Builders and drivers of 1/5-scale radio-controlled vehicles need a waterproof metal-gear digital servo that turns heavy front wheels through mud, water and kerb strikes. Robot builders will also use it as a single driven joint. We expect to make 3,000 a year.

The servo drops into an existing tray with an opening of 60.5 × 30.5 mm. An 8 × 4 mm relief for the lead lies in the end nearer the output. Four 6 mm rubber mounts sit on a 67.6 × 18 mm pattern. The output axis is upright, on the long centre line, 15.5 mm from the pattern's middle. Existing horns have 15 teeth, 7.6 mm across and 5 mm deep, and an M3 screw. Power and command come from the receiver through a three-way 2.54 mm plug, whose contacts carry 3 A continuously. The command is a pulse of 800 to 2,200 µs, neutral at 1,500 µs.

The maker is a small precision engineering firm with machining, sheet-metal, moulding and electronics assembly. Outside suppliers cast, forge, extrude, heat-treat, grind and coat, and sell catalogue components.

| Need | Target or limit |
|---|---|
| Stall torque at 8.4 V | 80 kg·cm (7.85 N·m), for 0.5 s |
| Sustained torque | 2 N·m |
| Speed at 8.4 V, unloaded | 60° in 0.18 s or less |
| Steering travel | at least 60° each way |
| Free play at the output | 0.6° or less |
| Shortest horn at full torque | 25 mm |
| Depth below the mounting face | 47 mm or less |
| Height above the mounting face | 22 mm or less |
| Mass | 230 g or less |
| Supply | 6.0 to 8.4 V |
| Sealing | IP67 |

# The design

**1. The ratio has a narrow window**

I start with a brushed motor, 24 mm across and 27 mm long, because it fits upright in the tray's width. It runs at 15,400 rpm and gives 5 mN·m/A. A current limit of 10 A gives 5 × (10 − 0.4) = 48 mN·m.

- Torque: if greased gears pass 70%, the ratio must be at least 7.85 / (0.048 × 0.7) = 234.
- Speed: 60° in 0.18 s is 55.6 rpm, so the ratio may be at most 15,400 / 55.6 = 277.

I choose 246:1. A brushless motor would avoid brush wear, but it needs a three-phase drive.

**2. Four meshes, folded onto three axes**

The output wheel must fit the case's width. At module 0.7 that allows 35 teeth against 11, or 3.18:1. With only two more meshes, each would need about 8.8:1. A 12-tooth pinion would then drive 105 teeth, which is 42 mm across at module 0.4 and too wide.

| Mesh | Teeth | Module | Centres |
|---|---|---|---|
| Motor to gear 1 | 16:77 | 0.3 | 14.0 mm |
| Gear 1 to gear 2 | 13:57 | 0.4 | 14.0 mm |
| Gear 2 to gear 3 | 12:44 | 0.5 | 14.0 mm |
| Gear 3 to output | 11:35 | 0.7 | 16.1 mm |

Laid out in a row, these centres add up to 58.1 mm, which leaves no room for the end wheels in a 60.5 mm opening. So gears 1 and 3 share a middle pin, and gear 2 turns above the motor. Motor and output axes are then 30.1 mm apart.

Gear 2's pin needs a footing where the motor pinion already stands. A tower on the gear deck bridges that pinion and opens on one side for the first wheel. The second wheel is a bell that stands over the tower.

**3. Teeth and pins for stall**

The last mesh carries 7.85 / 0.01225 = 641 N. Over 6.2 mm of width, with a form factor of about 0.30, the roots see 641 / (6.2 × 0.7 × 0.30) = 490 MPa. That calls for case-hardened 16MnCr5. The motor pinion carries only 20 N and is brass.

Each compound gear is a wheel pressed on its pinion's own teeth, turned down at one end. In one piece, the hob for the pinion would run into the wheel beside it.

The compound gears run on fixed, hardened 3 mm pins, pressed into the deck and steadied by bronze bushes in the top cover. At stall the middle pin puts about 525 N on its bush, or 525 / (3.02 × 4) = 43 MPa.

**4. An output shaft that carries the horn's pull**

A 25 mm horn pulls with 7.85 / 0.025 = 314 N at the spline's end, 10.9 mm above the upper bearing's middle. The bearings are 12.7 mm apart. With the mesh force in the worst direction for each, the lower bearing takes 314 × 10.9 / 12.7 + 682 × 9.6 / 12.7 = about 790 N and the upper about 750 N.

Both are full-complement 688 bearings rated at 1,050 N static, which leaves a factor of 1.33. The lower one sits inside a skirt of the output wheel, on a post of the deck. Wholly below the wheel it would add 2.5 mm of height.

The post is hollow. A potentiometer under the deck reaches through it, and its slit blade springs into the output gear. A magnetic sensor would not wear, but it would need its own board under the deck.

A spring pin in the output wheel meets the cover 80° each side of neutral. Commanded travel ends at 67.5°, so the stops work only when the output is forced.

**5. A case that cools the motor**

At 3.2 A the winding makes 3.2² × 0.7 = 7 W. A plastic case would hold that heat in, so the case is aluminium, in three parts. The middle part is an extrusion: its section gives the motor cradle, seven cooling grooves and four screw ports at once. Milled from solid, the slit screw ports would be over 30 mm deep. Heat paste fills the 0.3 mm between motor and cradle.

The covers and the deck are milled from 6061-T6. At 3,000 a year, castings would still need most seats machined.

**6. Keeping water out**

- Each case joint has a 0.6 mm O-ring round a lip or flange, squeezed 25% nominally.
- Each case screw has its own O-ring under the head.
- The shaft O-ring has 1 mm of cord in a 0.86 mm space, a 14% squeeze. Its track is ground and nickel-plated.
- The top cover seats on the deck's flange and leaves 0.05 mm at the seam. The deck is therefore clamped, and the faces concerned are held to ±0.02 mm.
- The lead has a TPU grommet moulded on its three cores. It stands 0.4 mm proud, so it passes the tray's opening.

**7. Current, board and wires**

The board lies in the bottom cover beside the motor, on a thermal pad. It ends each drive pulse at 10 A and allows this for 1 s. Then it holds the lead to 3 A and the motor to 3.2 A. Above 70 °C it cuts the current to 1 A.

Two motor wires and three sensor wires end in different keyed plugs, long enough to connect with the board below the open case. No wire crosses a moving joint.

**Making the pieces**

- Top cover, bottom cover: milled, anodised black.
- Middle case: 6063-T6 extrusion, sawn, milled at both joints, anodised.
- Gear deck: milled; flange, pin holes and bearing post in one set-up.
- Output gear: turned, hobbed, hardened, ground and plated; its spline is milled, because a hob would run through the O-ring's track.
- Wheels and pinions: turned and hobbed; the steel ones are case-hardened, with ground pinion bores.
- Bushes: turned in one chucking.
- Control board: four-layer FR4, with its parts soldered on.
- Thermal pad: die-cut from silicone.
- Grommet: TPU, moulded on the lead.
- Bought: motor, potentiometer, bearings, pins, shims, O-rings, screws, connectors and lead.

**Assembly and service**

1. Press the pins into the deck; fit the motor, with its pinion pressed on, and the potentiometer from below.
2. Press wheels on pinions and check each bore with a 3.012 mm gauge pin.
3. Press the stop pin and lower bearing into the output gear. Press the bushes into the top cover and size them, then fit the shaft O-ring and upper bearing.
4. Lower the deck into the middle case. Add shims, gear 1, gear 2, output gear and gear 3, with grease.
5. Fit the upper seal and top cover.
6. Plug in the board from below and slide the grommet into its notch.
7. Fit the lower seal and bottom cover, then four M2.5 × 40 screws with their O-rings.

The same four screws open the servo for service.

**Check against the brief**

| Target | Verdict |
|---|---|
| Stall torque | To be tested, cool and hot. Calculated 8.3 N·m with a cool motor, whose winding, with some 5 g of copper, warms by about 18 K in 0.5 s at 10 A and still lets 8.4 V drive 10 A; a hot motor falls short, at about 7.0 N·m |
| Burst of 0.5 s | To be tested with the stall torque; the current limit allows 10 A for 1 s |
| Sustained 2 N·m | To be tested for heat; 3.2 A gives 14 mN·m × 246 × 0.7 = 2.4 N·m, but above 70 °C only 0.5 N·m is left, so the case's temperature has to be worked out |
| Speed | Not shown: 0.16 s at full speed, but run-up and braking add some 0.02 s, and grease drag more; to be worked out, probably with a faster motor, which gives less torque per ampere and so needs a higher current limit |
| Travel | Met: 67.5° each way, for 60° |
| Free play | To be tested; estimated 0.48° at mid-tolerance; the gear centres' worst case is still to be summed |
| 25 mm horn | Met on bearing static load, factor 1.33, or 1.16 with the link 5 mm above the spline |
| Depth, height | Met: 42.0 and 19.5 mm, of 47 and 22 |
| Mass | To be weighed; estimated at about 0.2 kg |
| Supply | To be tested: at 6.0 V the 5 V regulator has 1 V in hand, and stall torque falls to about 6.5 N·m |
| IP67 | To be tested |
| Command | To be tested; the board is meant for 800 to 2,200 µs |
| Kerb strikes | Not shown: all loads are at stall torque; the blow has to be worked out, or a servo saver fitted |
| Tray, mounts, horn, plug | Met: 59.8 × 29.5 mm passes the opening, and 6.5 mm of cores the relief; mounts 67.6 × 18 mm, axis at 15.5 mm; 15 teeth, 7.6 × 5.6 mm, M3. The plug's contacts must be tested at 10 A for 1 s |

Weak spots that remain:

- The 80 kg·cm are for a cool motor, as servos are rated. With the motor 60 K hotter, 8.4 V drives only 9.1 A and the magnets are about 7% weaker, which leaves (9.1 − 0.4) × 4.65 mN·m × 246 × 0.7 = 7.0 N·m. A higher ratio would win this back only at the cost of speed. Whether a hot motor must reach 80 kg·cm is still to be asked of the buyer; if so, the motor must be stronger.
- At stall the middle pin bends to 395 N × 5.85 mm / 2.65 mm³ = 870 MPa where gear 3's bore begins, and to about 1,190 MPa inside the bore if the load is spread evenly. Hardened steel endures only some 700 to 900 MPa in reversed bending, so a thicker pin has to be designed in before the endurance test.
- A 20 mm horn would cut the bearing factor to about 1.2.
- At stall torque the stop pin takes 7.85 / 0.009 = 870 N, or about 500 MPa in bending.
- Pressing a wheel on closes its pinion's bore, so a tight one must be honed.

design.py (build123d, millimetres) builds the pieces and their assembly, and ends with product, the parts list, where each made piece names the folder of its shop programs. Its other words: bodies: what moves as one, the first standing still; joins: how the copies of a body hold; joints: a tree, each at 0 in the pose drawn; stops: copies that meet at the end of a range; couples: gears, screws, belts and cables; cables: drawn only; order: each copy with the way it comes from, and how far; show: about six seconds of the product at work; yearly: how many are made in a year; spec: the ratings, loads, sizes and flows of such a product; drives: what moves each axis; tools: tool points with their payload; tolerances: datums, sizes and fits that matter, by piece. Part 1 of 2:

FILE: design.py
"""Waterproof digital steering servo, 80 kg-cm, 6.0 to 8.4 V, for 1/5-scale vehicles."""
from collections import namedtuple
from math import acos, cos, degrees, hypot, pi, radians, sin, tan

from build123d import *


# Case. Sizes that end in _Z are heights above the underside of the servo.
LENGTH, WIDTH, HEIGHT, CORNER_R = 59.4, 29.5, 53.4, 0.7
LOW_SEAM_Z, TOP_SEAM_Z = 5.0, 36.4
LEAD_IN, EDGE_BREAK, PRESS = 0.3, 0.15, 0.02
GROOVES, GROOVE_PITCH, GROOVE_W, GROOVE_DEPTH = 7, 2.6, 1.5, 0.8
SCREW_X, SCREW_Y, SCREW_D, SCREW_HOLE, SCREW_LENGTH, CASE_SCREW_THREAD = 26.3, 11.4, 2.5, 2.7, 40, 10
NOTCH_R, NOTCH_Z = 2.4, 1.7

# Top cover
OVER_EARS, EAR_R, EAR_Z, EAR_TOP_Z, EAR_FILLET = 75, 4, 42, 44.7, 0.5
MOUNT_X, MOUNT_Y, MOUNT_D, MOUNT_SLOT = 33.8, 9, 6, 2.2  # for four rubber servo mounts
CROWN_L, CROWN_W, CROWN_R, SHOULDER_Z = 59, 29.6, 4, 51
STEP_X, STEP_Z = -25.6, 51.5
PLATEAU_X, PLATEAU_W, PLATEAU_R, PLATEAU_BEVEL = -21.1, 25.8, 0.8, 0.5
RING_D, RING_Z, RING_BEVEL = 23.6, 54.5, 0.9
RING_NOTCHES, RING_NOTCH_D, RING_NOTCH_AT = 5, 4, 12.3
CAP_D, CAP_Z, CAP_BEVEL, SHAFT_HOLE = 16.4, 55.6, 0.3, 8.3
TOP_BREAK, EAR_BREAK_X = 0.2, 30  # broken edges of ears, mounting holes and shoulder

# Both case joints: a lip in a recess, with an O-ring round it
JOINT_X, JOINT_L, JOINT_W, JOINT_R = 0.15, 56.5, 27, 1.8
LIP_PLAY, DECK_PLAY, LIP_WALL, LIP_H = 0.06, 0.03, 0.7, 1.0
CORD, REBATE_W, REBATE_DEPTH = 0.6, 0.75, 0.45
SCREW_SEAT_D = SCREW_D + 2 * REBATE_W
LIP_END_PLAY = 0.15  # the bottom cover seats on its rim, and the lip ends clear of the recess
SEAM_GAP, SEAM_HELD = 0.05, 0.02  # the top cover seats on the deck's flange; with the faces of flange and recess held so, its O-ring is squeezed 17 to 33%

# Gears: 20 degree involute spur gears, 246 : 1 in four meshes; the two thinnings of a pair are its backlash
Teeth = namedtuple("Teeth", "module count shift thinning")
PRESSURE_ANGLE, SHIFT = 20, 0.4
MOTOR_PINION, WHEEL_1 = Teeth(0.3, 16, SHIFT, 0.025), Teeth(0.3, 77, -0.24, 0.025)  # the shifts spread this pair to 14 mm
PINION_1, WHEEL_2 = Teeth(0.4, 13, SHIFT, 0.02), Teeth(0.4, 57, -SHIFT, 0.02)
PINION_2, WHEEL_3 = Teeth(0.5, 12, SHIFT, 0.02), Teeth(0.5, 44, -SHIFT, 0.02)
PINION_3, OUTPUT_WHEEL = Teeth(0.7, 11, SHIFT, 0.015), Teeth(0.7, 35, -SHIFT, 0.015)
OUTPUT_X = 15.5
MIDDLE_X = OUTPUT_X - PINION_3.module * (PINION_3.count + OUTPUT_WHEEL.count) / 2
MOTOR_X = MIDDLE_X - PINION_1.module * (PINION_1.count + WHEEL_2.count) / 2

# Gear stack
PIN_D, MIDDLE_PIN_L, SIDE_PIN_L = 3, 22, 16
PINION_1_BORE, PINION_2_BORE, PINION_3_BORE = 3.03, 3.025, 3.02  # ground H6 for the m6 pins; each closes to about 3.015 as its wheel is pressed on
PIN_TOP_Z = 52.3  # both pins are pressed to this height in through holes, so their length's tolerance of 0.5 goes below
SHIM_D, SHIM_T = 6, 0.2  # picked from 0.1 to 0.3 to leave each stack 0.1 of end play
BUSH_D, BUSH_L, BUSH_FLANGE_D, BUSH_FLANGE_T, BUSH_PILOT = 5, 4, 6.5, 0.3, 4.8
BUSH_BORE = 3.03  # closes to 3.02 as the bush is pressed in
MOTOR_PINION_Z, MOTOR_PINION_L = 32.5, 3
MOTOR_PINION_BORE = 2.29  # 0.01 tight, with retaining compound: 310 MPa round the bore, and it holds 8 times the motor's torque
GEAR_1_Z, WHEEL_1_T, PINION_1_L, SPIGOT_1_D = 33.6, 1.5, 4, 5.6
GEAR_2_Z, WHEEL_2_T, BELL_D, BELL_BORE, BELL_ROOF_Z, BELL_TOP_Z, SPIGOT_2_D = 35.4, 2, 12.6, 10.4, 40.7, 43.2, 6.5
GEAR_3_Z, WHEEL_3_T, GEARS_TOP_Z, SPIGOT_3_D, SPIGOT_3_L = GEAR_1_Z + PINION_1_L + SHIM_T, 3.3, 47.7, 8.4, 2.1
DISH_2_D, DISH_2_DEPTH, DISH_3_D = 19, 0.8, 18
HUB_TOOTH, HUB_LEAD, HUB_PLAY = 0.35, 0.45, 0.02  # the spline by which each wheel sits on its pinion: depth, lead-in, play at each flank

# Output gear. The spline takes a 15-tooth, 7.6 mm servo horn and an M3 screw: straight 90 degree vees, as wide as the teeth at 7.2 mm.
SPLINE_TEETH, SPLINE_D, SPLINE_ROOT_D, SPLINE_L, SPLINE_BEVEL, SHAFT_TOP_Z = 15, 7.6, 6.4, 5.6, 0.6, 61.5
HORN_SCREW_D, HORN_THREAD, HORN_DRILL = 3, 7, 9
OUTPUT_Z, OUTPUT_T, HUB_D, HUB_TOP_Z, HUB_FILLET = 37.9, 6.2, 9, 48, 0.6
SKIRT_D, SKIRT_Z, HOLLOW_Z = 19, 35.4, 41.7  # the skirt holds the lower bearing, half of it below the mesh
BEARING_BORE, BEARING_D, BEARING_W, INNER_RACE_D, OUTER_RACE_D = 8, 16, 5, 10.2, 14.2  # size 688
RACE_RELIEF_D, RACE_RELIEF, END_PLAY = 13, 0.15, 0.1
BEARING_FIT = 0.01  # the outer rings are pressed in at the bench and the inner rings slide on, so no press force crosses the balls
JOURNAL_D, RECESS_D = BEARING_BORE - BEARING_FIT, BEARING_D - BEARING_FIT
TRACK_D, TRACK_TOP_Z, TRACK_LEAD = 7.94, 55, 0.4  # the O-ring's track is ground, then plated to 7.98
SHAFT_CORD, GLAND_D, GLAND_W, GLAND_TOP_Z = 1, 9.7, 1.3, 55  # a closed groove in the top cover
BLADE_SLOT_L, BLADE_SLOT_W, BLADE_SLOT_DEPTH = 5.5, 2, 2.5
BLADE_W, BLADE_SLIT, BLADE_SLIT_L = 2.08, 0.6, 11  # the slit blade springs in its slot
STOP_HOLE, STOP_D, STOP_BORE, STOP_L, STOP_AT, STOP_DEPTH = 3, 3.1, 1.5, 6, 9, 3.1
TRAVEL, STOP_TRAVEL = 67.5, 80  # degrees each way: as commanded, and to the hard stops; the bridge brakes from full speed in 4

# Inside the top cover
GEAR_ROOM_R, GEAR_ROOM_Z, CEILING_Z, PIN_END_Z = 12.9, 44.4, HUB_TOP_Z + END_PLAY, 52.6
BEARING_WAY_D, STOP_ARC_W = 16.6, 3.4
BEARING_SEAT_Z = CEILING_Z + BEARING_W
RELIEF_L, RELIEF_W, RELIEF_R, RELIEF_X, RELIEF_Y, RELIEF_Z = 26, 7.4, 3.2, -6.7, 7.7, 52.2
COVER_THREAD, COVER_DRILL = 5.2, 6.6

# Gear deck
DECK_Z, DECK_FLOOR_Z, DECK_TOP_Z = 30.5, 33.2, 37.6
TUB_L, TUB_W, TUB_WALL, TUB_SEAT_Z = 55.5, 26, 1, 29.5
TOWER_D, TOWER_Z, PINION_ROOM_Z, WHEEL_1_ROOM_R = 9.6, BELL_ROOF_Z - SHIM_T, 36.1, 11.95
PIN_BOSS_D, PIN_BOSS_Z = 6.5, GEAR_1_Z - SHIM_T
PEDESTAL_D, POST_Z, POST_BORE = 9.4, 40.2, 4.3

# Middle case and bottom cover
CRADLE_D, CRADLE_WALL, CRADLE_END_X, CRADLE_FILLET = 24.6, 1.3, -20.5, 1.2
PORT_D, PORT_LUG_D, PORT_SLIT, PROFILE_FILLET = 2.8, 5.2, 1.8, 0.4
WIRE_WAY_X, WIRE_WAY_L, WIRE_WAY_W, WIRE_WAY_R, WIRE_WAY_Z = -3.5, 12, 25, 3.2, 13
TRAY_L, TRAY_W, TRAY_Z, PAD_SEAT_Z = 55, 25.2, 1.5, 1.3
LEDGE_Z = 2.85  # clear of the thickest board: the pad holds the board up against the lip

# Motor and potentiometer
MOTOR_D, MOTOR_L, MOTOR_BOSS_D, MOTOR_BOSS_H, MOTOR_SHAFT_D, MOTOR_SHAFT_OUT = 24, 27, 6.4, 1.4, 2.3, 5
MOTOR_SCREW_Y, MOTOR_THREAD, MOTOR_TAB_Y, MOTOR_TAB_H = 8.5, 4, 8.5, 1
ARMATURE_D, ARMATURE_L, AIR_GAP, CAN_FILLET = 15, 18, 0.3, 0.8
MOTOR_SCREW_L, BUTTON_HEAD = 6, (4.7, 1.4, 1.5)  # ISO 7380 M2.5: head across, head high, key
POT_SCREW_L, PAN_HEAD = 4, (4, 1.6, 1.3)  # ISO 7045 M2
POT_D, POT_H, POT_PILOT_D, POT_PILOT_H, POT_SEAT_DEPTH, POT_SHAFT_D = 13, 5.5, 6, 1.5, 1.8, 4
POT_SCREW_Y, POT_SCREW_D, POT_EAR_W, POT_EAR_T, POT_LUG_Y, POT_LUG_PITCH, POT_LUG_H = 9, 2, 5, 1.2, 4.5, 2.5, 3

# Board, its pad and its two keyed connectors
BOARD_X, BOARD_L, BOARD_W, BOARD_T, BOARD_Z, BOARD_CUT, BOARD_R, BOARD_PLAY = -1, 28, 26.7, 1, 3, 6.5, 2, 0.15
PAD_X, PAD_L, PAD_W, PAD_T, PAD_R, PAD_PLAY = 12.8, 25, 21.6, 2, 7, 0.2
Connector = namedtuple("Connector", "length width height wall depth key grip ways pitch pin")
MOTOR_CONNECTOR, MOTOR_SOCKET_AT = Connector(10.2, 5.2, 8.5, 0.6, 5.5, 1.5, 6, 2, 5, 2), (3.9, 0)  # XT30
SENSOR_CONNECTOR, SENSOR_SOCKET_AT = Connector(6, 3.5, 4.5, 0.5, 3.5, 0.8, 1.5, 3, 1.5, 0.5), (16.4, -9.8)  # JST ZH
LEAD_PADS = [(22.4, side * 3.4) for side in (1, 0, -1)]  # signal, plus, minus

# The lead leaves by a notch at the lower seam, in a grommet that is moulded on it
LEAD_Z, CORE_D, CORE_PITCH, LEAD_BEND = 6.8, 1.7, 2.4, 7.5
LEAD_WAY_W, LEAD_WAY_Z, LEAD_WAY_R, LEAD_SEAT_DEPTH = 8.6, 8.6, 1.8, 0.4
GROMMET_SQUEEZE, GROMMET_RIM, GROMMET_FLANGE_T, GROMMET_PROUD = 0.2, 1, 1, 0.4  # passes a servo tray's cut-out
PLUG_L, PLUG_W, PLUG_T, PLUG_PITCH, PLUG_X, PLUG_Y = 14, 7.9, 2.7, 2.54, 8, 24

CASE_Z, COVER_Z, BOARD_TOP_Z = LOW_SEAM_Z - LIP_H, TOP_SEAM_Z + SEAM_GAP, BOARD_Z + BOARD_T
END_WALL = LENGTH / 2 - (JOINT_X + JOINT_L / 2 - LIP_WALL)
SCREWS = [(i * SCREW_X, j * SCREW_Y) for i in (-1, 1) for j in (-1, 1)]
MOUNTS = [(i * MOUNT_X, j * MOUNT_Y) for i in (-1, 1) for j in (-1, 1)]
MOTOR_SCREWS = [(MOTOR_X, j * MOTOR_SCREW_Y) for j in (-1, 1)]
POT_SCREWS = [(OUTPUT_X, j * POT_SCREW_Y) for j in (-1, 1)]
PINS = [(MIDDLE_X, 0), (MOTOR_X, 0)]
UP = (Align.CENTER, Align.CENTER, Align.MIN)
DOWN = (Align.CENTER, Align.CENTER, Align.MAX)
OVER = Rot(180, 0, 0)


def polar(r, angle):
    return r * cos(angle), r * sin(angle)


def seat(d, depth, lead=LEAD_IN):
    """A flat-bottomed hole toward -z with its lead-in chamfer, to be subtracted."""
    with BuildPart() as hole:
        Cylinder(d / 2, depth, align=DOWN)
        Cone(d / 2, d / 2 + lead, lead, align=DOWN)
    return hole.part


def rim_at(part, z):
    """The outer edges of the largest flat face at that height."""
    return part.faces().filter_by(Plane.XY).filter_by_position(Axis.Z, z - 1e-3, z + 1e-3).sort_by(SortBy.AREA)[-1].outer_wire().edges()


def corners(sketch):
    """The vertices of a sketch at which its outline isn't smooth."""
    found = []
    for vertex in sketch.vertices():
        ways = [edge.tangent_at(t) for edge in sketch.edges() for t in (0, 1) if (edge.position_at(t) - Vector(vertex)).length < 1e-5]
        if abs(ways[0].dot(ways[1])) < 0.999:
            found.append(vertex)
    return found


# ---------------------------------------------------------------- gear teeth

def tip_d(teeth):
    return teeth.module * (teeth.count + 2 + 2 * teeth.shift)


def root_d(teeth):
    return teeth.module * (teeth.count - 2.5 + 2 * teeth.shift)


def half_tooth(teeth, r):
    """Half the angle that a tooth spans at radius r."""
    m, z, x, alpha = teeth.module, teeth.count, teeth.shift, radians(PRESSURE_ANGLE)
    roll = acos(min(m * z / 2 * cos(alpha) / r, 1))
    return (m * (pi / 2 + 2 * x * tan(alpha)) - teeth.thinning) / (m * z) + tan(alpha) - alpha - (tan(roll) - roll)


def gear_sketch(teeth):
    """Involute teeth with round roots; one tooth points along +x."""
    m, z, alpha = teeth.module, teeth.count, radians(PRESSURE_ANGLE)
    tip, root, pitch = tip_d(teeth) / 2, root_d(teeth) / 2, m * z / 2
    foot = hypot(pitch * cos(alpha), max(pitch * sin(alpha) - m * (1 - teeth.shift) / sin(alpha), 0))
    radii = [foot + (tip - foot) * (k / 5) ** 1.5 for k in range(6)]
    with BuildSketch() as gear:
        with BuildLine():
            for k in range(z):
                mid, following = 2 * pi * k / z, 2 * pi * (k + 1) / z
                rise = [polar(r, mid - half_tooth(teeth, r)) for r in radii]
                fall = [polar(r, mid + half_tooth(teeth, r)) for r in radii[::-1]]
                Spline(rise)
                ThreePointArc(rise[-1], polar(tip, mid), fall[0])
                Spline(fall)
                ThreePointArc(fall[-1], polar(root, (mid + following) / 2), polar(foot, following - half_tooth(teeth, foot)))
        make_face()
    return gear.sketch


def hub_bore(spigot_d):
    return round(spigot_d - 2 * HUB_TOOTH, 1)


def hub_spline(pinion, spigot_d):
    """A wheel's broached hole, tight on the tips of its pinion's shortened teeth and free at their flanks."""
    inner, outer = hub_bore(spigot_d) / 2, (spigot_d - PRESS) / 2
    radii = (inner, (inner + outer) / 2, outer)
    spans = [half_tooth(pinion, r) + HUB_PLAY / r for r in radii]
    with BuildSketch() as hole:
        with BuildLine():
            for k in range(pinion.count):
                mid, following = 2 * pi * k / pinion.count, 2 * pi * (k + 1) / pinion.count
                rise = [polar(r, mid - span) for r, span in zip(radii, spans)]
                fall = [polar(r, mid + span) for r, span in zip(radii, spans)][::-1]
                ThreePointArc(*rise)
                ThreePointArc(rise[-1], polar(outer, mid), fall[0])
                ThreePointArc(*fall)
                ThreePointArc(fall[-1], polar(inner, (mid + following) / 2), polar(inner, following - spans[0]))
        make_face()
    return hole.sketch


def hub_hole(pinion, spigot_d, length):
    """The splined hole from z = 0 to length, with a lead-in over its whole depth at the top, to be subtracted."""
    with BuildPart() as hole:
        extrude(hub_spline(pinion, spigot_d), amount=length, dir=(0, 0, 1))
        with Locations((0, 0, length)):
            Cone(hub_bore(spigot_d) / 2 - EDGE_BREAK, hub_bore(spigot_d) / 2 + HUB_LEAD, HUB_LEAD + EDGE_BREAK, align=DOWN)
    return hole.part


def meshed(turn, known, other, side):
    """The turn at which a gear meshes with a known one that lies on its side +1 (toward +x) or -1."""
    own, its = (0, 180) if side > 0 else (180, 0)
    return (own + (180 - known.count * (turn - its)) / other.count) % (360 / other.count)


# ---------------------------------------------------------------- outlines

def joint_sketch(grow=0):
    with BuildSketch() as joint:
        with Locations((JOINT_X, 0)):
            RectangleRounded(JOINT_L + 2 * grow, JOINT_W + 2 * grow, JOINT_R + grow)
    return joint.sketch


def tub_sketch(grow=0):
    with BuildSketch() as tub:
        with Locations((JOINT_X, 0)):
            SlotOverall(TUB_L + 2 * grow, TUB_W + 2 * grow)
    return tub.sketch


def board_sketch(grow=0):
    with BuildSketch() as board:
        Rectangle(BOARD_L, BOARD_W, align=(Align.MIN, Align.CENTER))
        chamfer(board.vertices().group_by(Axis.X)[-1], BOARD_CUT)
        fillet(board.vertices(), BOARD_R)
        if grow:
            offset(amount=grow)
    return board.sketch


def pad_sketch(grow=0):
    with BuildSketch() as pad:
        RectangleRounded(PAD_L + 2 * grow, PAD_W + 2 * grow, PAD_R + grow)
    return pad.sketch


def plateau_sketch(start_x):
    half = PLATEAU_W / 2
    with BuildSketch() as plateau:
        with BuildLine():
            Polyline((OUTPUT_X, half), (start_x, half), (start_x, -half), (OUTPUT_X, -half))
            ThreePointArc((OUTPUT_X, -half), (OUTPUT_X + half, 0), (OUTPUT_X, half))
        make_face()
        fillet(plateau.vertices().group_by(Axis.X)[0], PLATEAU_R)
    return plateau.sketch


def gear_room_sketch():
    with BuildSketch() as room:
        with Locations(((MOTOR_X + OUTPUT_X) / 2, 0)):
            SlotCenterToCenter(OUTPUT_X - MOTOR_X, 2 * GEAR_ROOM_R)
    return room.sketch


def upper_room_sketch():
    """Room for gears 2 and 3, the upper bearing's way in, and the arc whose two round ends cup the stop pin."""
    end = STOP_TRAVEL - degrees((STOP_ARC_W - STOP_D) / 2 / STOP_AT)
    with BuildLine() as arc:
        CenterArc((0, 0), STOP_AT, -end, 2 * end)
    with BuildSketch() as room:
        with Locations(((MOTOR_X + MIDDLE_X) / 2, 0)):
            SlotCenterToCenter(MIDDLE_X - MOTOR_X, 2 * GEAR_ROOM_R)
        with Locations((OUTPUT_X, 0)):
            Circle(BEARING_WAY_D / 2)
            SlotArc(arc.edge(), STOP_ARC_W)
    return room.sketch


def relief_sketch():
    """Two pockets that lighten the plateau beside the bushes."""
    with BuildSketch() as reliefs:
        with Locations((RELIEF_X, RELIEF_Y), (RELIEF_X, -RELIEF_Y)):
            RectangleRounded(RELIEF_L, RELIEF_W, RELIEF_R)
    return reliefs.sketch


def notch_sketch():
    """The four corner notches in which the screw heads lie."""
    reach = 4 * NOTCH_R
    with BuildSketch() as notches:
        with Locations(*[(x + (reach / 2 - NOTCH_R) * x / SCREW_X, y + (reach / 2 - NOTCH_R) * y / SCREW_Y) for x, y in SCREWS]):
            RectangleRounded(reach, reach, NOTCH_R)
    return notches.sketch


def lead_way_sketch(grow=0, bottom_z=CASE_Z):
    """The notch for the grommet, seen along the lead, whose middle core lies at the origin."""
    with BuildSketch() as way:
        with Locations((0, bottom_z - LEAD_Z)):
            Rectangle(LEAD_WAY_W + 2 * grow, LEAD_WAY_Z + grow - bottom_z, align=(Align.CENTER, Align.MIN))
        fillet(way.vertices().group_by(Axis.Y)[-1], LEAD_WAY_R + grow)
    return way.sketch


def islands_sketch():
    """The deck's tower over the motor pinion and its pedestal under the output gear, both relieved for wheel 1."""
    with BuildSketch() as islands:
        with Locations((MOTOR_X, 0)):
            Circle(TOWER_D / 2)
        with Locations((OUTPUT_X, 0)):
            Circle(PEDESTAL_D / 2)
        with Locations((MIDDLE_X, 0)):
            Circle(WHEEL_1_ROOM_R, mode=Mode.SUBTRACT)
    return islands.sketch


def profile_sketch():
    """The extruded section of the middle case: cooling grooves, motor cradle, board bay and four open screw ports."""
    with BuildSketch() as hollow:
        with Locations((JOINT_X, 0)):
            Rectangle(JOINT_L - 2 * LIP_WALL, JOINT_W - 2 * LIP_WALL)
        with Locations((MOTOR_X, 0)):
            Circle(CRADLE_D / 2 + CRADLE_WALL, mode=Mode.SUBTRACT)
        with Locations((CRADLE_END_X, 0)):
            Rectangle(MOTOR_X - CRADLE_END_X, WIDTH, align=(Align.MIN, Align.CENTER), mode=Mode.SUBTRACT)
        fillet(hollow.vertices().filter_by_position(Axis.X, MOTOR_X, 0), CRADLE_FILLET)
        with Locations((CRADLE_END_X, 0)):
            Rectangle(CRADLE_END_X - (JOINT_X - JOINT_L / 2 + LIP_WALL), JOINT_W - 2 * LIP_WALL, align=(Align.MAX, Align.CENTER))
        with Locations((MOTOR_X, 0)):
            Circle(CRADLE_D / 2)
        with Locations(*SCREWS):
            Circle(PORT_LUG_D / 2, mode=Mode.SUBTRACT)
        for x, y in SCREWS:
            with Locations(Location((x, y), (180 if x > 0 else 0) + (45 if x * y > 0 else -45))):
                Rectangle(PORT_LUG_D / 2 + PORT_SLIT / 2, PORT_SLIT, align=(Align.MIN, Align.CENTER))
                Circle(PORT_D / 2)
        fillet(corners(hollow), PROFILE_FILLET)
    with BuildSketch() as profile:
        RectangleRounded(LENGTH, WIDTH, CORNER_R)
        with Locations((-LENGTH / 2, 0)), GridLocations(0, GROOVE_PITCH, 1, GROOVES):
            RectangleRounded(2 * GROOVE_DEPTH, GROOVE_W, PROFILE_FILLET, mode=Mode.SUBTRACT)
        add(hollow.sketch, mode=Mode.SUBTRACT)
    return profile.sketch


# ---------------------------------------------------------------- case

def make_top_cover():
    """Origin: the middle of the joint face."""
    def level(z):
        return Plane.XY.offset(z - COVER_Z)

    with BuildPart() as over_ears:
        with BuildSketch(level(EAR_TOP_Z)):
            Rectangle(2 * OVER_EARS, 2 * WIDTH)
            RectangleRounded(CROWN_L, CROWN_W, CROWN_R, mode=Mode.SUBTRACT)
        extrude(amount=HEIGHT - EAR_TOP_Z)
        fillet(over_ears.faces().sort_by(Axis.Z)[0].inner_wires()[0].edges(), EAR_FILLET)

    with BuildPart() as broken_edges:
        for length, r, z in ((OVER_EARS, EAR_R, EAR_TOP_Z), (CROWN_L, CROWN_R, SHOULDER_Z)):
            with BuildSketch(level(z)):
                RectangleRounded(length + 2, WIDTH + 2, r + 1)
            extrude(amount=-TOP_BREAK)
            with BuildSketch(level(z - TOP_BREAK)):
                RectangleRounded(length, WIDTH, r)
            extrude(amount=TOP_BREAK, taper=45, mode=Mode.SUBTRACT)
        Box(2 * EAR_BREAK_X, 2 * WIDTH, EAR_TOP_Z - TOP_SEAM_Z, align=UP, mode=Mode.SUBTRACT)

    with BuildPart() as cover:
        # Skirt, ears and crown
        with BuildSketch():
            RectangleRounded(LENGTH, WIDTH, CORNER_R)
        extrude(amount=EAR_Z - COVER_Z)
        chamfer(rim_at(cover, 0), EDGE_BREAK)
        with BuildSketch(level(EAR_Z)):
            RectangleRounded(OVER_EARS, WIDTH, EAR_R)
            with Locations(*MOUNTS):
                Circle(MOUNT_D / 2, mode=Mode.SUBTRACT)
            with Locations(*[(x / MOUNT_X * OVER_EARS / 2, y) for x, y in MOUNTS]):
                Rectangle(OVER_EARS - 2 * MOUNT_X, MOUNT_SLOT, mode=Mode.SUBTRACT)
        extrude(amount=SHOULDER_Z - EAR_Z)
        add(over_ears.part, mode=Mode.SUBTRACT)

        # Broken edges of the shoulder, the ears and the mounting holes
        add(broken_edges.part, mode=Mode.SUBTRACT)
        with Locations(level(EAR_TOP_Z)), Locations(*MOUNTS):
            Cone(MOUNT_D / 2 - TOP_BREAK, MOUNT_D / 2 + TOP_BREAK, 2 * TOP_BREAK, align=DOWN, mode=Mode.SUBTRACT)

        # Step and label plateau
        with BuildSketch(level(SHOULDER_Z)):
            add(plateau_sketch(STEP_X))
        extrude(amount=STEP_Z - SHOULDER_Z)
        with BuildSketch(level(STEP_Z)):
            add(plateau_sketch(PLATEAU_X))
        extrude(amount=HEIGHT - STEP_Z)
        chamfer(rim_at(cover, HEIGHT - COVER_Z), PLATEAU_BEVEL)

        # Shaft boss: a bevelled ring with five notches, and a cap
        with Locations(level(HEIGHT) * Pos(OUTPUT_X, 0)):
            Cylinder(RING_D / 2, RING_Z - HEIGHT, align=UP)
            chamfer(rim_at(cover, RING_Z - COVER_Z), RING_BEVEL)
            with PolarLocations(RING_NOTCH_AT, RING_NOTCHES):
                Cylinder(RING_NOTCH_D / 2, CAP_Z - HEIGHT, align=UP, mode=Mode.SUBTRACT)
            Cylinder(CAP_D / 2, CAP_Z - HEIGHT, align=UP)
        chamfer(rim_at(cover, CAP_Z - COVER_Z), CAP_BEVEL)

        # O-ring rebate, recess for the deck and gear rooms
        for sketch, z in ((joint_sketch(REBATE_W), TOP_SEAM_Z + REBATE_DEPTH), (joint_sketch(), DECK_TOP_Z),
                          (gear_room_sketch(), GEAR_ROOM_Z), (upper_room_sketch(), CEILING_Z)):
            extrude(sketch, amount=z - COVER_Z, dir=(0, 0, 1), mode=Mode.SUBTRACT)
        with BuildSketch(level(CEILING_Z)):
            add(relief_sketch())
        extrude(amount=RELIEF_Z - CEILING_Z, mode=Mode.SUBTRACT)

        # Bearing seat, O-ring groove, bush seats and tapped corners
        with Locations(level(CEILING_Z) * Pos(OUTPUT_X, 0)):
            add(OVER * seat(RECESS_D, BEARING_W), mode=Mode.SUBTRACT)
            for d, z in ((RACE_RELIEF_D, BEARING_SEAT_Z + RACE_RELIEF), (SHAFT_HOLE, CAP_Z)):
                Cylinder(d / 2, z - CEILING_Z, align=UP, mode=Mode.SUBTRACT)
        with Locations(level(GLAND_TOP_Z) * Pos(OUTPUT_X, 0)):
            Cylinder(GLAND_D / 2, GLAND_W, align=DOWN, mode=Mode.SUBTRACT)
        with Locations(level(CEILING_Z)), Locations(*PINS):
            add(OVER * seat(BUSH_D, BUSH_L), mode=Mode.SUBTRACT)
            Cylinder(BUSH_PILOT / 2, PIN_END_Z - CEILING_Z, align=UP, mode=Mode.SUBTRACT)
        with Locations(level(DECK_TOP_Z)), Locations(*SCREWS):
            Cylinder(SCREW_D / 2, COVER_THREAD, align=UP, mode=Mode.SUBTRACT)
    return cover.part


def make_middle_case():
    """Origin: the middle of the lip's end face."""
    top = TOP_SEAM_Z - CASE_Z
    with BuildPart() as case:
        extrude(profile_sketch(), amount=top, dir=(0, 0, 1))

        # Lip for the bottom cover
        with BuildSketch():
            Rectangle(2 * LENGTH, 2 * WIDTH)
            add(joint_sketch(-LIP_PLAY), mode=Mode.SUBTRACT)
        extrude(amount=LIP_H, mode=Mode.SUBTRACT)
        chamfer(rim_at(case, 0), LEAD_IN)

        # Seat for the deck, way for the motor wires, and notch and seat for the grommet
        with BuildSketch(Plane.XY.offset(top)):
            add(tub_sketch())
        extrude(amount=TUB_SEAT_Z - TOP_SEAM_Z, mode=Mode.SUBTRACT)
        with BuildSketch():
            with Locations((WIRE_WAY_X, 0)):
                RectangleRounded(WIRE_WAY_L, WIRE_WAY_W, WIRE_WAY_R)
        extrude(amount=WIRE_WAY_Z - CASE_Z, mode=Mode.SUBTRACT)
        for grow, depth in ((0, 2 * END_WALL), (GROMMET_RIM, LEAD_SEAT_DEPTH)):
            with BuildSketch(Plane.YZ.offset(LENGTH / 2)), Locations((0, LEAD_Z - CASE_Z)):
                add(lead_way_sketch(grow))
            extrude(amount=-depth, mode=Mode.SUBTRACT)
    return case.part


def make_bottom_cover():
    """Origin: the middle of the underside."""
    with BuildPart() as cover:
        with BuildSketch():
            RectangleRounded(LENGTH, WIDTH, CORNER_R)
        extrude(amount=LOW_SEAM_Z)
        chamfer(rim_at(cover, LOW_SEAM_Z), EDGE_BREAK)
        extrude(notch_sketch(), amount=NOTCH_Z, dir=(0, 0, 1), mode=Mode.SUBTRACT)

        # O-ring rebate, recess for the lip, ledge for the board, tray and seat for the pad
        with BuildSketch(Plane.XY.offset(LOW_SEAM_Z)):
            add(joint_sketch(REBATE_W))
        extrude(amount=-REBATE_DEPTH, mode=Mode.SUBTRACT)
        with BuildSketch(Plane.XY.offset(LOW_SEAM_Z)):
            add(joint_sketch())
        extrude(amount=-LIP_H - LIP_END_PLAY, mode=Mode.SUBTRACT)
        with BuildSketch(Plane.XY.offset(LEDGE_Z)):
            with Locations((BOARD_X, 0)):
                add(board_sketch(BOARD_PLAY))
        extrude(amount=CASE_Z - LEDGE_Z, mode=Mode.SUBTRACT)
        with BuildSketch(Plane.XY.offset(TRAY_Z)):
            SlotOverall(TRAY_L, TRAY_W)
        extrude(amount=LOW_SEAM_Z, mode=Mode.SUBTRACT)
        with BuildSketch(Plane.XY.offset(PAD_SEAT_Z)):
            with Locations((PAD_X, 0)):
                add(pad_sketch(PAD_PLAY))
        extrude(amount=PAD_T, mode=Mode.SUBTRACT)

        # Screw holes with seats for their O-rings
        with Locations(*SCREWS):
            Cylinder(SCREW_HOLE / 2, LOW_SEAM_Z, align=UP, mode=Mode.SUBTRACT)
            Cylinder(SCREW_SEAT_D / 2, NOTCH_Z + REBATE_DEPTH, align=UP, mode=Mode.SUBTRACT)
    return cover.part


def make_gear_deck():
    """Carries motor, gear pins, lower bearing and potentiometer. Origin: the middle of the underside"""
    def level(z):
        return Plane.XY.offset(z - DECK_Z)

    with BuildPart() as deck:
        # Tub and flange
        extrude(tub_sketch(-LIP_PLAY), amount=TOP_SEAM_Z - DECK_Z, dir=(0, 0, 1))
        chamfer(rim_at(deck, 0), LEAD_IN)
        with BuildSketch(level(TOP_SEAM_Z)):
            add(joint_sketch(-DECK_PLAY))
            with Locations(*SCREWS):
                Circle(SCREW_HOLE / 2, mode=Mode.SUBTRACT)
        extrude(amount=DECK_TOP_Z - TOP_SEAM_Z)
        chamfer(rim_at(deck, DECK_TOP_Z - DECK_Z), LEAD_IN)
        with BuildSketch(level(DECK_FLOOR_Z)):
            add(tub_sketch(-TUB_WALL))
        extrude(amount=DECK_TOP_Z - DECK_FLOOR_Z, mode=Mode.SUBTRACT)

        # Tower for gear 2, boss for gear 1, pedestal and post for the lower bearing
        for island, z in zip(islands_sketch().faces().sort_by(Axis.X), (TOWER_Z, SKIRT_Z)):
            with BuildSketch(level(DECK_FLOOR_Z)):
                add(island)
            extrude(amount=z - DECK_FLOOR_Z)
        with Locations(level(DECK_FLOOR_Z) * Pos(MIDDLE_X, 0)):
            Cylinder(PIN_BOSS_D / 2, PIN_BOSS_Z - DECK_FLOOR_Z, align=UP)
        with Locations(level(SKIRT_Z) * Pos(OUTPUT_X, 0)):
            Cylinder(JOURNAL_D / 2, POST_Z - SKIRT_Z, align=UP)
        chamfer(rim_at(deck, POST_Z - DECK_Z), LEAD_IN)

        # Motor pilot, which opens toward wheel 1, and the through holes in which both gear pins are pressed
        with Locations((MOTOR_X, 0)):
            add(OVER * seat(MOTOR_BOSS_D, PINION_ROOM_Z - DECK_Z), mode=Mode.SUBTRACT)
        with Locations(level(TOWER_Z) * Pos(MOTOR_X, 0)):
            add(seat(PIN_D - PRESS, TOWER_Z - PINION_ROOM_Z, EDGE_BREAK), mode=Mode.SUBTRACT)
        with Locations(level(PIN_BOSS_Z) * Pos(MIDDLE_X, 0)):
            add(seat(PIN_D - PRESS, PIN_BOSS_Z - DECK_Z, EDGE_BREAK), mode=Mode.SUBTRACT)
        with Locations(*MOTOR_SCREWS):
            Cylinder(SCREW_HOLE / 2, DECK_FLOOR_Z - DECK_Z, align=UP, mode=Mode.SUBTRACT)

        # Potentiometer: pilot, shaft way and two tapped holes
        with Locations((OUTPUT_X, 0)):
            add(OVER * seat(POT_PILOT_D, POT_SEAT_DEPTH), mode=Mode.SUBTRACT)
            Cylinder(POST_BORE / 2, POST_Z - DECK_Z, align=UP, mode=Mode.SUBTRACT)
        with Locations(*POT_SCREWS):
            Cylinder(POT_SCREW_D / 2, DECK_FLOOR_Z - DECK_Z, align=UP, mode=Mode.SUBTRACT)
    return deck.part


# ---------------------------------------------------------------- gears

def pinion(teeth, length, bore, spigot_d, spigot_l):
    """A pinion whose teeth are turned down from z = 0 to spigot_l, as the spline for its wheel."""
    with BuildPart() as gear:
        extrude(gear_sketch(teeth), amount=length, dir=(0, 0, 1))
        with BuildSketch(Plane.XZ):
            Polygon((spigot_d / 2 - LEAD_IN, 0), (tip_d(teeth), 0), (tip_d(teeth), spigot_l), (spigot_d / 2, spigot_l), (spigot_d / 2, LEAD_IN), align=None)
        revolve(axis=Axis.Z, mode=Mode.SUBTRACT)
        add(OVER * seat(bore, length, EDGE_BREAK), mode=Mode.SUBTRACT)
    return gear.part


def make_motor_pinion():
    with BuildPart() as gear:
        extrude(gear_sketch(MOTOR_PINION), amount=MOTOR_PINION_L, dir=(0, 0, 1))
        add(OVER * seat(MOTOR_PINION_BORE, MOTOR_PINION_L), mode=Mode.SUBTRACT)
    return gear.part


def make_first_pinion():
    return pinion(PINION_1, PINION_1_L, PINION_1_BORE, SPIGOT_1_D, WHEEL_1_T)


def make_first_wheel():
    with BuildPart() as gear:
        extrude(gear_sketch(WHEEL_1), amount=WHEEL_1_T, dir=(0, 0, 1))
        add(hub_hole(PINION_1, SPIGOT_1_D, WHEEL_1_T), mode=Mode.SUBTRACT)
    return gear.part


def make_second_pinion():
    return pinion(PINION_2, GEARS_TOP_Z - BELL_ROOF_Z, PINION_2_BORE, SPIGOT_2_D, BELL_TOP_Z - BELL_ROOF_Z)


def make_second_wheel():
    """Its bell stands over the deck's tower."""
    with BuildPart() as gear:
        extrude(gear_sketch(WHEEL_2), amount=WHEEL_2_T, dir=(0, 0, 1))
        Cylinder(BELL_D / 2, BELL_TOP_Z - GEAR_2_Z, align=UP)
        chamfer(rim_at(gear, BELL_TOP_Z - GEAR_2_Z), LEAD_IN)
        Cylinder(BELL_BORE / 2, BELL_ROOF_Z - GEAR_2_Z, align=UP, mode=Mode.SUBTRACT)
        Cylinder(DISH_2_D / 2, DISH_2_DEPTH, align=UP, mode=Mode.SUBTRACT)
        add(hub_hole(PINION_2, SPIGOT_2_D, BELL_TOP_Z - GEAR_2_Z), mode=Mode.SUBTRACT)
    return gear.part


def make_third_pinion():
    return pinion(PINION_3, GEARS_TOP_Z - GEAR_3_Z, PINION_3_BORE, SPIGOT_3_D, SPIGOT_3_L)


def make_third_wheel():
    """The pinion enters through the dish."""
    with BuildPart() as gear:
        extrude(gear_sketch(WHEEL_3), amount=WHEEL_3_T, dir=(0, 0, 1))
        with Locations((0, 0, SPIGOT_3_L)):
            Cylinder(DISH_3_D / 2, WHEEL_3_T, align=UP, mode=Mode.SUBTRACT)
        add(hub_hole(PINION_3, SPIGOT_3_D, SPIGOT_3_L), mode=Mode.SUBTRACT)
    return gear.part


def make_output_gear():
    """Wheel, shaft and spline in one piece. Origin: the middle of the wheel's underside."""
    def level(z):
        return Plane.XY.offset(z - OUTPUT_Z)

    with BuildPart() as vee:
        with BuildSketch(level(SHAFT_TOP_Z - SPLINE_L)):
            Polygon((0, 0), (1, -1), (1, 1), align=None)
        extrude(amount=SPLINE_L + 1)
        with Locations(level(SHAFT_TOP_Z - SPLINE_L)):
            Cone(0, 1, 1, align=UP, rotation=(0, 90, 0))

    with BuildPart() as gear:
        # Wheel, hub, skirt, journal, and the O-ring's track with its lead-in
        extrude(gear_sketch(OUTPUT_WHEEL), amount=OUTPUT_T, dir=(0, 0, 1))
        Cylinder(HUB_D / 2, HUB_TOP_Z - OUTPUT_Z, align=UP)
        Cylinder(SKIRT_D / 2, OUTPUT_Z - SKIRT_Z, align=DOWN)
        fillet([side.inner_wires()[0].edge() for side in gear.faces().filter_by(Plane.XY).sort_by(Axis.Z)[1:3]], HUB_FILLET)
        Cylinder(JOURNAL_D / 2, BEARING_SEAT_Z - OUTPUT_Z, align=UP)
        Cylinder(TRACK_D / 2, TRACK_TOP_Z - OUTPUT_Z, align=UP)
        with Locations(level(TRACK_TOP_Z)):
            Cone(TRACK_D / 2, SPLINE_D / 2, TRACK_LEAD, align=UP)

        # Spline with its bevel and its vees, which run out in the cap's hole, and the horn screw's thread
        Cylinder(SPLINE_D / 2, SHAFT_TOP_Z - OUTPUT_Z, align=UP)
        chamfer(rim_at(gear, SHAFT_TOP_Z - OUTPUT_Z), SPLINE_BEVEL)
        with PolarLocations(SPLINE_ROOT_D / 2, SPLINE_TEETH):
            add(vee.part, mode=Mode.SUBTRACT)
        with Locations(level(SHAFT_TOP_Z)):
            add(seat(HORN_SCREW_D, HORN_THREAD, LEAD_IN), mode=Mode.SUBTRACT)

        # Seat of the lower bearing, slot for the potentiometer's blade and hole for the stop pin
        with Locations(level(SKIRT_Z)):
            add(OVER * seat(RECESS_D, BEARING_W), mode=Mode.SUBTRACT)
            Cylinder(RACE_RELIEF_D / 2, HOLLOW_Z - SKIRT_Z, align=UP, mode=Mode.SUBTRACT)
        fillet(rim_at(gear, HOLLOW_Z - OUTPUT_Z), HUB_FILLET)
        with BuildSketch(level(HOLLOW_Z)):
            SlotOverall(BLADE_SLOT_L, BLADE_SLOT_W)
        extrude(amount=BLADE_SLOT_DEPTH, mode=Mode.SUBTRACT)
        with Locations((STOP_AT, 0, OUTPUT_T)):
            Cylinder(STOP_HOLE / 2, STOP_DEPTH, align=DOWN, mode=Mode.SUBTRACT)
    return gear.part


def make_bush():
    """Origin: under the flange; the body points to -z."""
    with BuildPart() as bush:
        Cylinder((BUSH_D + PRESS) / 2, BUSH_L, align=DOWN)
        chamfer(rim_at(bush, -BUSH_L), LEAD_IN)
        Cylinder(BUSH_FLANGE_D / 2, BUSH_FLANGE_T, align=UP)
        with Locations((0, 0, BUSH_FLANGE_T)):
            add(seat(BUSH_BORE, BUSH_L + BUSH_FLANGE_T), mode=Mode.SUBTRACT)
    return bush.part


# ---------------------------------------------------------------- board and soft pieces

def make_control_board():
    with BuildPart() as board:
        extrude(board_sketch(), amount=BOARD_T, dir=(0, 0, 1))
    return board.part


def make_thermal_pad():
    with BuildPart() as pad:
        extrude(pad_sketch(), amount=PAD_T, dir=(0, 0, 1))
    return pad.part


def make_grommet():
    """Moulded on the lead's three cores. It slides up into the case's notch, continues the lip there, and is squeezed by the bottom cover.
    Origin: on the middle core, at the inside of the wall; the lead leaves along +x."""
    foot_z, seat_x = LOW_SEAM_Z - GROMMET_SQUEEZE, END_WALL - LEAD_SEAT_DEPTH
    with BuildPart() as grommet:
        for start, end, grow, bottom_z in ((-GROMMET_FLANGE_T, 0, GROMMET_RIM, CASE_Z), (0, LIP_WALL - LIP_PLAY, GROMMET_SQUEEZE, CASE_Z),
                                           (0, seat_x, GROMMET_SQUEEZE, foot_z), (seat_x, END_WALL + GROMMET_PROUD, GROMMET_RIM, foot_z)):
            with BuildSketch(Plane.YZ.offset(start)):
                add(lead_way_sketch(grow, bottom_z))
            extrude(amount=end - start)
        with BuildSketch(Plane.YZ), GridLocations(CORE_PITCH, 0, 3, 1):
            Circle(CORE_D / 2)
        extrude(amount=2 * END_WALL, both=True, mode=Mode.SUBTRACT)
    return grommet.part


# ---------------------------------------------------------------- bought parts

def make_motor():
    """Origin: the middle of the front face."""
    with BuildPart() as motor:
        Cylinder(MOTOR_D / 2, MOTOR_L, align=DOWN)
        fillet(motor.edges().filter_by(GeomType.CIRCLE), CAN_FILLET)
        Cylinder((MOTOR_BOSS_D - 0.04) / 2, MOTOR_BOSS_H, align=UP)
        with Locations((0, 0, -MOTOR_L)):
            Cylinder(MOTOR_BOSS_D / 2, MOTOR_BOSS_H, align=DOWN)
            with GridLocations(0, 2 * MOTOR_TAB_Y, 1, 2):
                Box(0.4, 2, MOTOR_TAB_H, align=DOWN)
        with Locations((0, 0, MOTOR_BOSS_H)):
            Cylinder(MOTOR_SHAFT_D / 2 + 0.02, MOTOR_L + MOTOR_BOSS_H, align=DOWN, mode=Mode.SUBTRACT)
        with Locations((0, 0, -MOTOR_L / 2)):
            Cylinder(ARMATURE_D / 2 + AIR_GAP, ARMATURE_L + 2 * AIR_GAP, mode=Mode.SUBTRACT)
        with GridLocations(0, 2 * MOTOR_SCREW_Y, 1, 2):
            Cylinder(SCREW_D / 2, MOTOR_THREAD, align=DOWN, mode=Mode.SUBTRACT)
    return motor.part


def make_motor_rotor():
    with BuildPart() as rotor:
        with Locations((0, 0, MOTOR_SHAFT_OUT)):
            Cylinder(MOTOR_SHAFT_D / 2, MOTOR_SHAFT_OUT + MOTOR_L - 0.1, align=DOWN)
        chamfer(rotor.edges().filter_by(GeomType.CIRCLE), 0.1)
        with Locations((0, 0, -MOTOR_L / 2)):
            Cylinder(ARMATURE_D / 2, ARMATURE_L)
    return rotor.part


def make_potentiometer():
    """Origin: the middle of the mounting face."""
    with BuildPart() as pot:
        Cylinder(POT_D / 2, POT_H, align=DOWN)
        Cylinder((POT_PILOT_D - 0.05) / 2, POT_PILOT_H, align=UP)
        with BuildSketch():
            SlotCenterToCenter(2 * POT_SCREW_Y, POT_EAR_W, rotation=90)
            with GridLocations(0, 2 * POT_SCREW_Y, 1, 2):
                Circle(POT_SCREW_D / 2 + 0.1, mode=Mode.SUBTRACT)
        extrude(amount=-POT_EAR_T)
        with Locations((0, POT_LUG_Y, -POT_H)), GridLocations(POT_LUG_PITCH, 0, 3, 1):
            Box(1.2, 0.4, POT_LUG_H, align=DOWN)
        with Locations((0, 0, POT_PILOT_H)):
            Cylinder(POT_SHAFT_D / 2 + 0.02, POT_H, align=DOWN, mode=Mode.SUBTRACT)
    return pot.part


def make_potentiometer_shaft():
    blade_z = HOLLOW_Z - 2 * END_PLAY - DECK_Z
    with BuildPart() as shaft:
        with Locations((0, 0, blade_z)):
            Cylinder(POT_SHAFT_D / 2, blade_z + POT_H - POT_PILOT_H - 0.1, align=DOWN)
        with BuildSketch(Plane.XY.offset(blade_z)):
            Circle(POT_SHAFT_D / 2)
            Rectangle(POT_SHAFT_D + 1, BLADE_W, mode=Mode.INTERSECT)
        extrude(amount=BLADE_SLOT_DEPTH - 0.1)
        chamfer(rim_at(shaft, blade_z + BLADE_SLOT_DEPTH - 0.1), 0.3)
        with Locations((0, 0, blade_z + BLADE_SLOT_DEPTH)):
            Box(POT_SHAFT_D + 1, BLADE_SLIT, BLADE_SLIT_L, align=DOWN, mode=Mode.SUBTRACT)
    return shaft.part


def ring(outside, bore, width, edge=0):
    with BuildPart() as piece:
        Cylinder(outside / 2, width, align=UP)
        if bore:
            Cylinder(bore / 2, width, align=UP, mode=Mode.SUBTRACT)
        if edge:
            chamfer(piece.edges().filter_by(GeomType.CIRCLE), edge)
    return piece.part


def make_bearing_inner():
    return ring(INNER_RACE_D, BEARING_BORE, BEARING_W, 0.15)


def make_bearing_outer():
    """The outer ring, with the balls and seals."""
    with BuildPart() as outer:
        add(ring(BEARING_D, OUTER_RACE_D, BEARING_W, 0.15))
        with Locations((0, 0, 0.6)):
            add(ring(OUTER_RACE_D + 0.2, INNER_RACE_D + 0.06, BEARING_W - 1.2))
    return outer.part


def make_pin(d, length, bore=0):
    return ring(d, bore, length, 0.2)


def make_shim():
    return ring(SHIM_D, PIN_D + 0.05, SHIM_T)


def make_o_ring(bore, cord):
    with BuildPart() as seal:
        Torus((bore + cord) / 2, cord / 2)
    return seal.part


def make_case_seal():
    """An O-ring as it lies round the lip."""
    path = joint_sketch(CORD / 2).wire()
    with BuildPart() as seal:
        with BuildSketch(Plane(path @ 0, z_dir=path % 0)):
            Circle(CORD / 2)
        sweep(path=path)
    return seal.part


def make_screw(d, length, head_d, head_h, key):
    """A round-headed screw; origin under the head, shank toward -z."""
    with BuildPart() as screw:
        with BuildSketch(Plane.XZ):
            with BuildLine():
                Polyline((0.22 * head_d, head_h), (0, head_h), (0, -length), (0.38 * d, -length), (d / 2, 0.12 * d - length), (d / 2, 0), (head_d / 2, 0), (head_d / 2, 0.2 * head_h))
                RadiusArc((head_d / 2, 0.2 * head_h), (0.22 * head_d, head_h), -head_d / 2)
            make_face()
        revolve(axis=Axis.Z)
        with BuildSketch(Plane.XY.offset(head_h)):
            RegularPolygon(key / 2, 6, major_radius=False)
        extrude(amount=-0.6 * head_h, mode=Mode.SUBTRACT)
    return screw.part


def make_plug():
    """Three-way servo plug with its two keying bevels; the lead enters at x = 0."""
    with BuildPart() as plug:
        with BuildSketch(Plane.YZ) as section:
            Rectangle(PLUG_W, PLUG_T, align=(Align.CENTER, Align.MIN))
            chamfer(section.vertices().group_by(Axis.Y)[-1], 0.6)
        extrude(amount=-PLUG_L)
        with Locations((-PLUG_L, 0, PLUG_T / 2)), GridLocations(0, PLUG_PITCH, 1, 3):
            Box(PLUG_L, 1, 1, mode=Mode.SUBTRACT)
    return plug.part


def keyed_sketch(connector, inset=0):
    """A connector's outline; the two bevels at one end let the plug in one way round only."""
    with BuildSketch() as outline:
        Rectangle(connector.length - 2 * inset, connector.width - 2 * inset)
        chamfer(outline.vertices().group_by(Axis.X)[-1], connector.key - inset / 2)
    return outline.sketch


def make_socket(connector):
    """Origin: on the board, between the pins."""
    with BuildPart() as socket:
        extrude(keyed_sketch(connector), amount=connector.height, dir=(0, 0, 1))
        with BuildSketch(Plane.XY.offset(connector.height)):
            add(keyed_sketch(connector, connector.wall))
        extrude(amount=-connector.depth, mode=Mode.SUBTRACT)
        with GridLocations(connector.pitch, 0, connector.ways, 1):
            Cylinder(connector.pin / 2, connector.height - 1, align=UP)
    return socket.part


def make_inner_plug(connector):
    """Origin: that of its socket, whose pins it grips."""
    with BuildPart() as plug:
        with BuildSketch(Plane.XY.offset(connector.height)):
            add(keyed_sketch(connector, connector.wall + 0.05))
            with GridLocations(connector.pitch, 0, connector.ways, 1):
                Circle((connector.pin - PRESS) / 2, mode=Mode.SUBTRACT)
        extrude(amount=END_PLAY - connector.depth)
        with BuildSketch(Plane.XY.offset(connector.height)):
            add(keyed_sketch(connector))
        extrude(amount=connector.grip)
    return plug.part

TURN_3 = meshed(0, OUTPUT_WHEEL, PINION_3, 1)
TURN_2 = meshed(TURN_3, WHEEL_3, PINION_2, 1)
TURN_1 = meshed(TURN_2, WHEEL_2, PINION_1, -1)
TURN_MOTOR = meshed(TURN_1, WHEEL_1, MOTOR_PINION, 1)

if __name__ == "__main__":
    bush, shim, case_seal = make_bush(), make_shim(), make_case_seal()
    inner_ring, outer_ring = make_bearing_inner(), make_bearing_outer()
    case_screw = make_screw(SCREW_D, SCREW_LENGTH, *BUTTON_HEAD)
    motor_screw = make_screw(SCREW_D, MOTOR_SCREW_L, *BUTTON_HEAD)
    pot_screw = make_screw(POT_SCREW_D, POT_SCREW_L, *PAN_HEAD)
    screw_seal = make_o_ring(SCREW_D, CORD)
    assembly = Compound(children=[
        Location((0, 0, CASE_Z)) * make_middle_case(),  # Middle case-1
        Location((0, 0, COVER_Z)) * make_top_cover(),  # Top cover-1
        Location((0, 0, 0)) * make_bottom_cover(),  # Bottom cover-1
        Location((0, 0, DECK_Z)) * make_gear_deck(),  # Gear deck-1
        Location((OUTPUT_X, 0, OUTPUT_Z)) * make_output_gear(),  # Output gear-1
        Location((OUTPUT_X + STOP_AT, 0, OUTPUT_Z + OUTPUT_T - STOP_DEPTH)) * make_pin(STOP_D, STOP_L, STOP_BORE),  # Stop pin-1
        Location((MIDDLE_X, 0, GEARS_TOP_Z), (0, 0, TURN_3)) * OVER * make_third_pinion(),  # Third pinion-1
        Location((MIDDLE_X, 0, GEARS_TOP_Z), (0, 0, TURN_3)) * OVER * make_third_wheel(),  # Third wheel-1
        Location((MOTOR_X, 0, BELL_ROOF_Z), (0, 0, TURN_2)) * make_second_pinion(),  # Second pinion-1
        Location((MOTOR_X, 0, GEAR_2_Z), (0, 0, TURN_2)) * make_second_wheel(),  # Second wheel-1
        Location((MIDDLE_X, 0, GEAR_1_Z), (0, 0, TURN_1)) * make_first_pinion(),  # First pinion-1
        Location((MIDDLE_X, 0, GEAR_1_Z), (0, 0, TURN_1)) * make_first_wheel(),  # First wheel-1
        Location((MOTOR_X, 0, MOTOR_PINION_Z), (0, 0, TURN_MOTOR)) * make_motor_pinion(),  # Motor pinion-1
        Location((MOTOR_X, 0, DECK_Z)) * make_motor(),  # Motor-1
        Location((MOTOR_X, 0, DECK_Z)) * make_motor_rotor(),  # Motor rotor-1
        *[Location((x, y, DECK_FLOOR_Z)) * motor_screw for x, y in MOTOR_SCREWS],  # Motor screw
        Location((MIDDLE_X, 0, PIN_TOP_Z - MIDDLE_PIN_L)) * make_pin(PIN_D, MIDDLE_PIN_L),  # Middle pin-1
        Location((MOTOR_X, 0, PIN_TOP_Z - SIDE_PIN_L)) * make_pin(PIN_D, SIDE_PIN_L),  # Side pin-1
        *[Location((x, y, CEILING_Z)) * OVER * bush for x, y in PINS],  # Bush
        Location((MIDDLE_X, 0, GEAR_3_Z - SHIM_T)) * shim,  # Shim-1
        Location((MOTOR_X, 0, TOWER_Z)) * shim,  # Shim-2
        Location((MIDDLE_X, 0, PIN_BOSS_Z)) * shim,  # Shim-3
        *[Location((OUTPUT_X, 0, z)) * inner_ring for z in (SKIRT_Z, CEILING_Z)],  # Bearing inner ring
        *[Location((OUTPUT_X, 0, z)) * outer_ring for z in (SKIRT_Z, CEILING_Z)],  # Bearing outer ring
        Location((OUTPUT_X, 0, DECK_Z)) * make_potentiometer(),  # Potentiometer-1
        Location((OUTPUT_X, 0, DECK_Z)) * make_potentiometer_shaft(),  # Potentiometer shaft-1
        *[Location((x, y, DECK_Z - POT_EAR_T)) * OVER * pot_screw for x, y in POT_SCREWS],  # Potentiometer screw
        Location((BOARD_X, 0, BOARD_Z)) * make_control_board(),  # Control board-1
        Location((*MOTOR_SOCKET_AT, BOARD_TOP_Z), (0, 0, -90)) * make_socket(MOTOR_CONNECTOR),  # Motor socket-1
        Location((*MOTOR_SOCKET_AT, BOARD_TOP_Z), (0, 0, -90)) * make_inner_plug(MOTOR_CONNECTOR),  # Motor plug-1
        Location((*SENSOR_SOCKET_AT, BOARD_TOP_Z)) * make_socket(SENSOR_CONNECTOR),  # Sensor socket-1
        Location((*SENSOR_SOCKET_AT, BOARD_TOP_Z)) * make_inner_plug(SENSOR_CONNECTOR),  # Sensor plug-1
        Location((PAD_X, 0, (PAD_SEAT_Z + BOARD_Z - PAD_T) / 2)) * make_thermal_pad(),  # Thermal pad-1
        Location((LENGTH / 2 - END_WALL, 0, LEAD_Z)) * make_grommet(),  # Grommet-1
        Location((OUTPUT_X, 0, GLAND_TOP_Z - GLAND_W + SHAFT_CORD / 2)) * make_o_ring(BEARING_BORE, SHAFT_CORD),  # Shaft O-ring-1
        *[Location((0, 0, z)) * case_seal for z in (TOP_SEAM_Z + REBATE_DEPTH / 2, LOW_SEAM_Z - REBATE_DEPTH / 2)],  # Case O-ring
        *[Location((x, y, NOTCH_Z + REBATE_DEPTH / 2)) * screw_seal for x, y in SCREWS],  # Screw O-ring
        *[Location((x, y, NOTCH_Z)) * OVER * case_screw for x, y in SCREWS],  # Case screw
        Location((PLUG_X, PLUG_Y, 0)) * make_plug(),  # Plug-1
    ])

GEAR_STEEL, BRASS, BRONZE = "case-hardening steel 16MnCr5", "brass C360", "phosphor bronze"
CASE_ALLOY, PROFILE_ALLOY, GROMMET_RUBBER = "aluminium 6061-T6", "aluminium 6063-T6", "TPU"
MOTOR = "brushed DC motor 24 x 27, neodymium, 8.4 V, 24 W rated input, 15400 rpm, 0.7 ohm, 5 mNm/A, 12 A and 58 mNm at stall"
POT = "potentiometer 5 kOhm linear, 13 mm, 220 degrees, slit blade shaft"
BEARING = "full-complement ball bearing 688-2RS, 8x16x5, sealed and greased, static rating 1050 N or more"

SERVO_TORQUE = 7.85  # N m at stall, 8.4 V
ABOVE, BELOW = [0, 0, 1], [0, 0, -1]
ON_FLANGE = [SCREW_X - SCREW_HOLE, SCREW_Y]  # beside a case screw, where the cover clamps the deck
ON_POST = [OUTPUT_X, JOURNAL_D / 2, POST_Z - BEARING_W / 2 - DECK_Z]


def copies(name, count):
    return [f"{name}-{k + 1}" for k in range(count)]


def hinge(name, moves, x, **more):
    return {"name": name, "type": "hinge", "on": "frame", "moves": moves, "at": [x, 0, OUTPUT_Z], "axis": [0, 0, 1], **more}


def put(names, way, travel):
    return {"put": names, "from": way, "travel": travel}


def wire(d, colour, way):
    return {"d": d, "finish": f"{colour} plastic", "through": [["frame", list(point), list(heading)] for point, heading in way]}


def contact(connector, way):
    """How far a contact lies from its connector's middle, and the height at which its wire leaves the plug."""
    return (way - (connector.ways - 1) / 2) * connector.pitch, BOARD_TOP_Z + connector.height + connector.grip


def motor_wire(way, colour):
    """From a motor tab, up beside the cradle and over into its plug, which can hang 30 mm below the open case."""
    (off, top), (plug_x, _), r = contact(MOTOR_CONNECTOR, way), MOTOR_SOCKET_AT, 4.2
    x, y, low = MOTOR_X + MOTOR_D / 2 + 0.2, MOTOR_TAB_Y * off / abs(off), DECK_Z - MOTOR_L - 0.75
    return wire(1.3, colour, [
        ((MOTOR_X + 0.2, y, low), (1, 0, 0)), ((x - r, y, low), (1, 0, 0)), ((x, y, low + r), ABOVE), ((x, y, top + 2), ABOVE),
        (((x + plug_x) / 2, (y + off) / 2, top + 2 + r), (plug_x - x, off - y, 0)), ((plug_x, off, top + 2), BELOW), ((plug_x, off, top), BELOW)])


def sensor_wire(way, colour):
    """From a lug, in a double bow over the capacitor, down into its plug, which can hang 20 mm below the open case."""
    (off, top), (plug_x, plug_y) = contact(SENSOR_CONNECTOR, way), SENSOR_SOCKET_AT
    x, lug_z, r = OUTPUT_X + (way - 1) * POT_LUG_PITCH, DECK_Z - POT_H - POT_LUG_H, (POT_LUG_Y - plug_y) / 4
    low, high = lug_z - 3, lug_z - 1.5
    return wire(0.9, colour, [
        ((x, POT_LUG_Y, lug_z), BELOW), ((x, POT_LUG_Y, low), BELOW), ((x, POT_LUG_Y - r, low - r), (0, -1, 0)), ((x, POT_LUG_Y - 2 * r, low), ABOVE),
        ((x, POT_LUG_Y - 2 * r, high), ABOVE), ((x, plug_y + r, high + r), (0, -1, 0)), ((x, plug_y, high), BELOW), ((plug_x + off, plug_y, top), BELOW)])


def lead_core(pad, side, colour):
    """From the board through the grommet, and in a loop behind the case to the plug."""
    off, flange, tip, floor = side * CORE_PITCH, LENGTH / 2 - END_WALL - GROMMET_FLANGE_T, LENGTH / 2 + GROMMET_PROUD, CORE_D / 2
    out, back, far = tip + LEAD_BEND, tip - LEAD_BEND, PLUG_Y + 4 * LEAD_BEND
    return wire(CORE_D, colour, [
        ((*pad, BOARD_TOP_Z), (1, 0, 2)), ((flange, off, LEAD_Z), (1, 0, 0)), ((tip, off, LEAD_Z), (1, 0, 0)),
        ((out - off, LEAD_BEND, LEAD_Z), (0, 1, 0)), ((out - off, PLUG_Y + LEAD_BEND, floor), (0, 1, 0)), ((out - off, far, floor), (0, 1, 0)),
        ((tip, far + LEAD_BEND - off, floor), (-1, 0, 0)), ((back + off, far, floor), (0, -1, 0)), ((back + off, PLUG_Y + LEAD_BEND, floor), (0, -1, 0)),
        ((back - LEAD_BEND, PLUG_Y - off, floor), (-1, 0, 0)), ((PLUG_X, PLUG_Y - side * PLUG_PITCH, PLUG_T / 2), (-1, 0, 0))])


product = {
    "name": "Waterproof 80 kg-cm digital steering servo",
    "yearly": 3000,
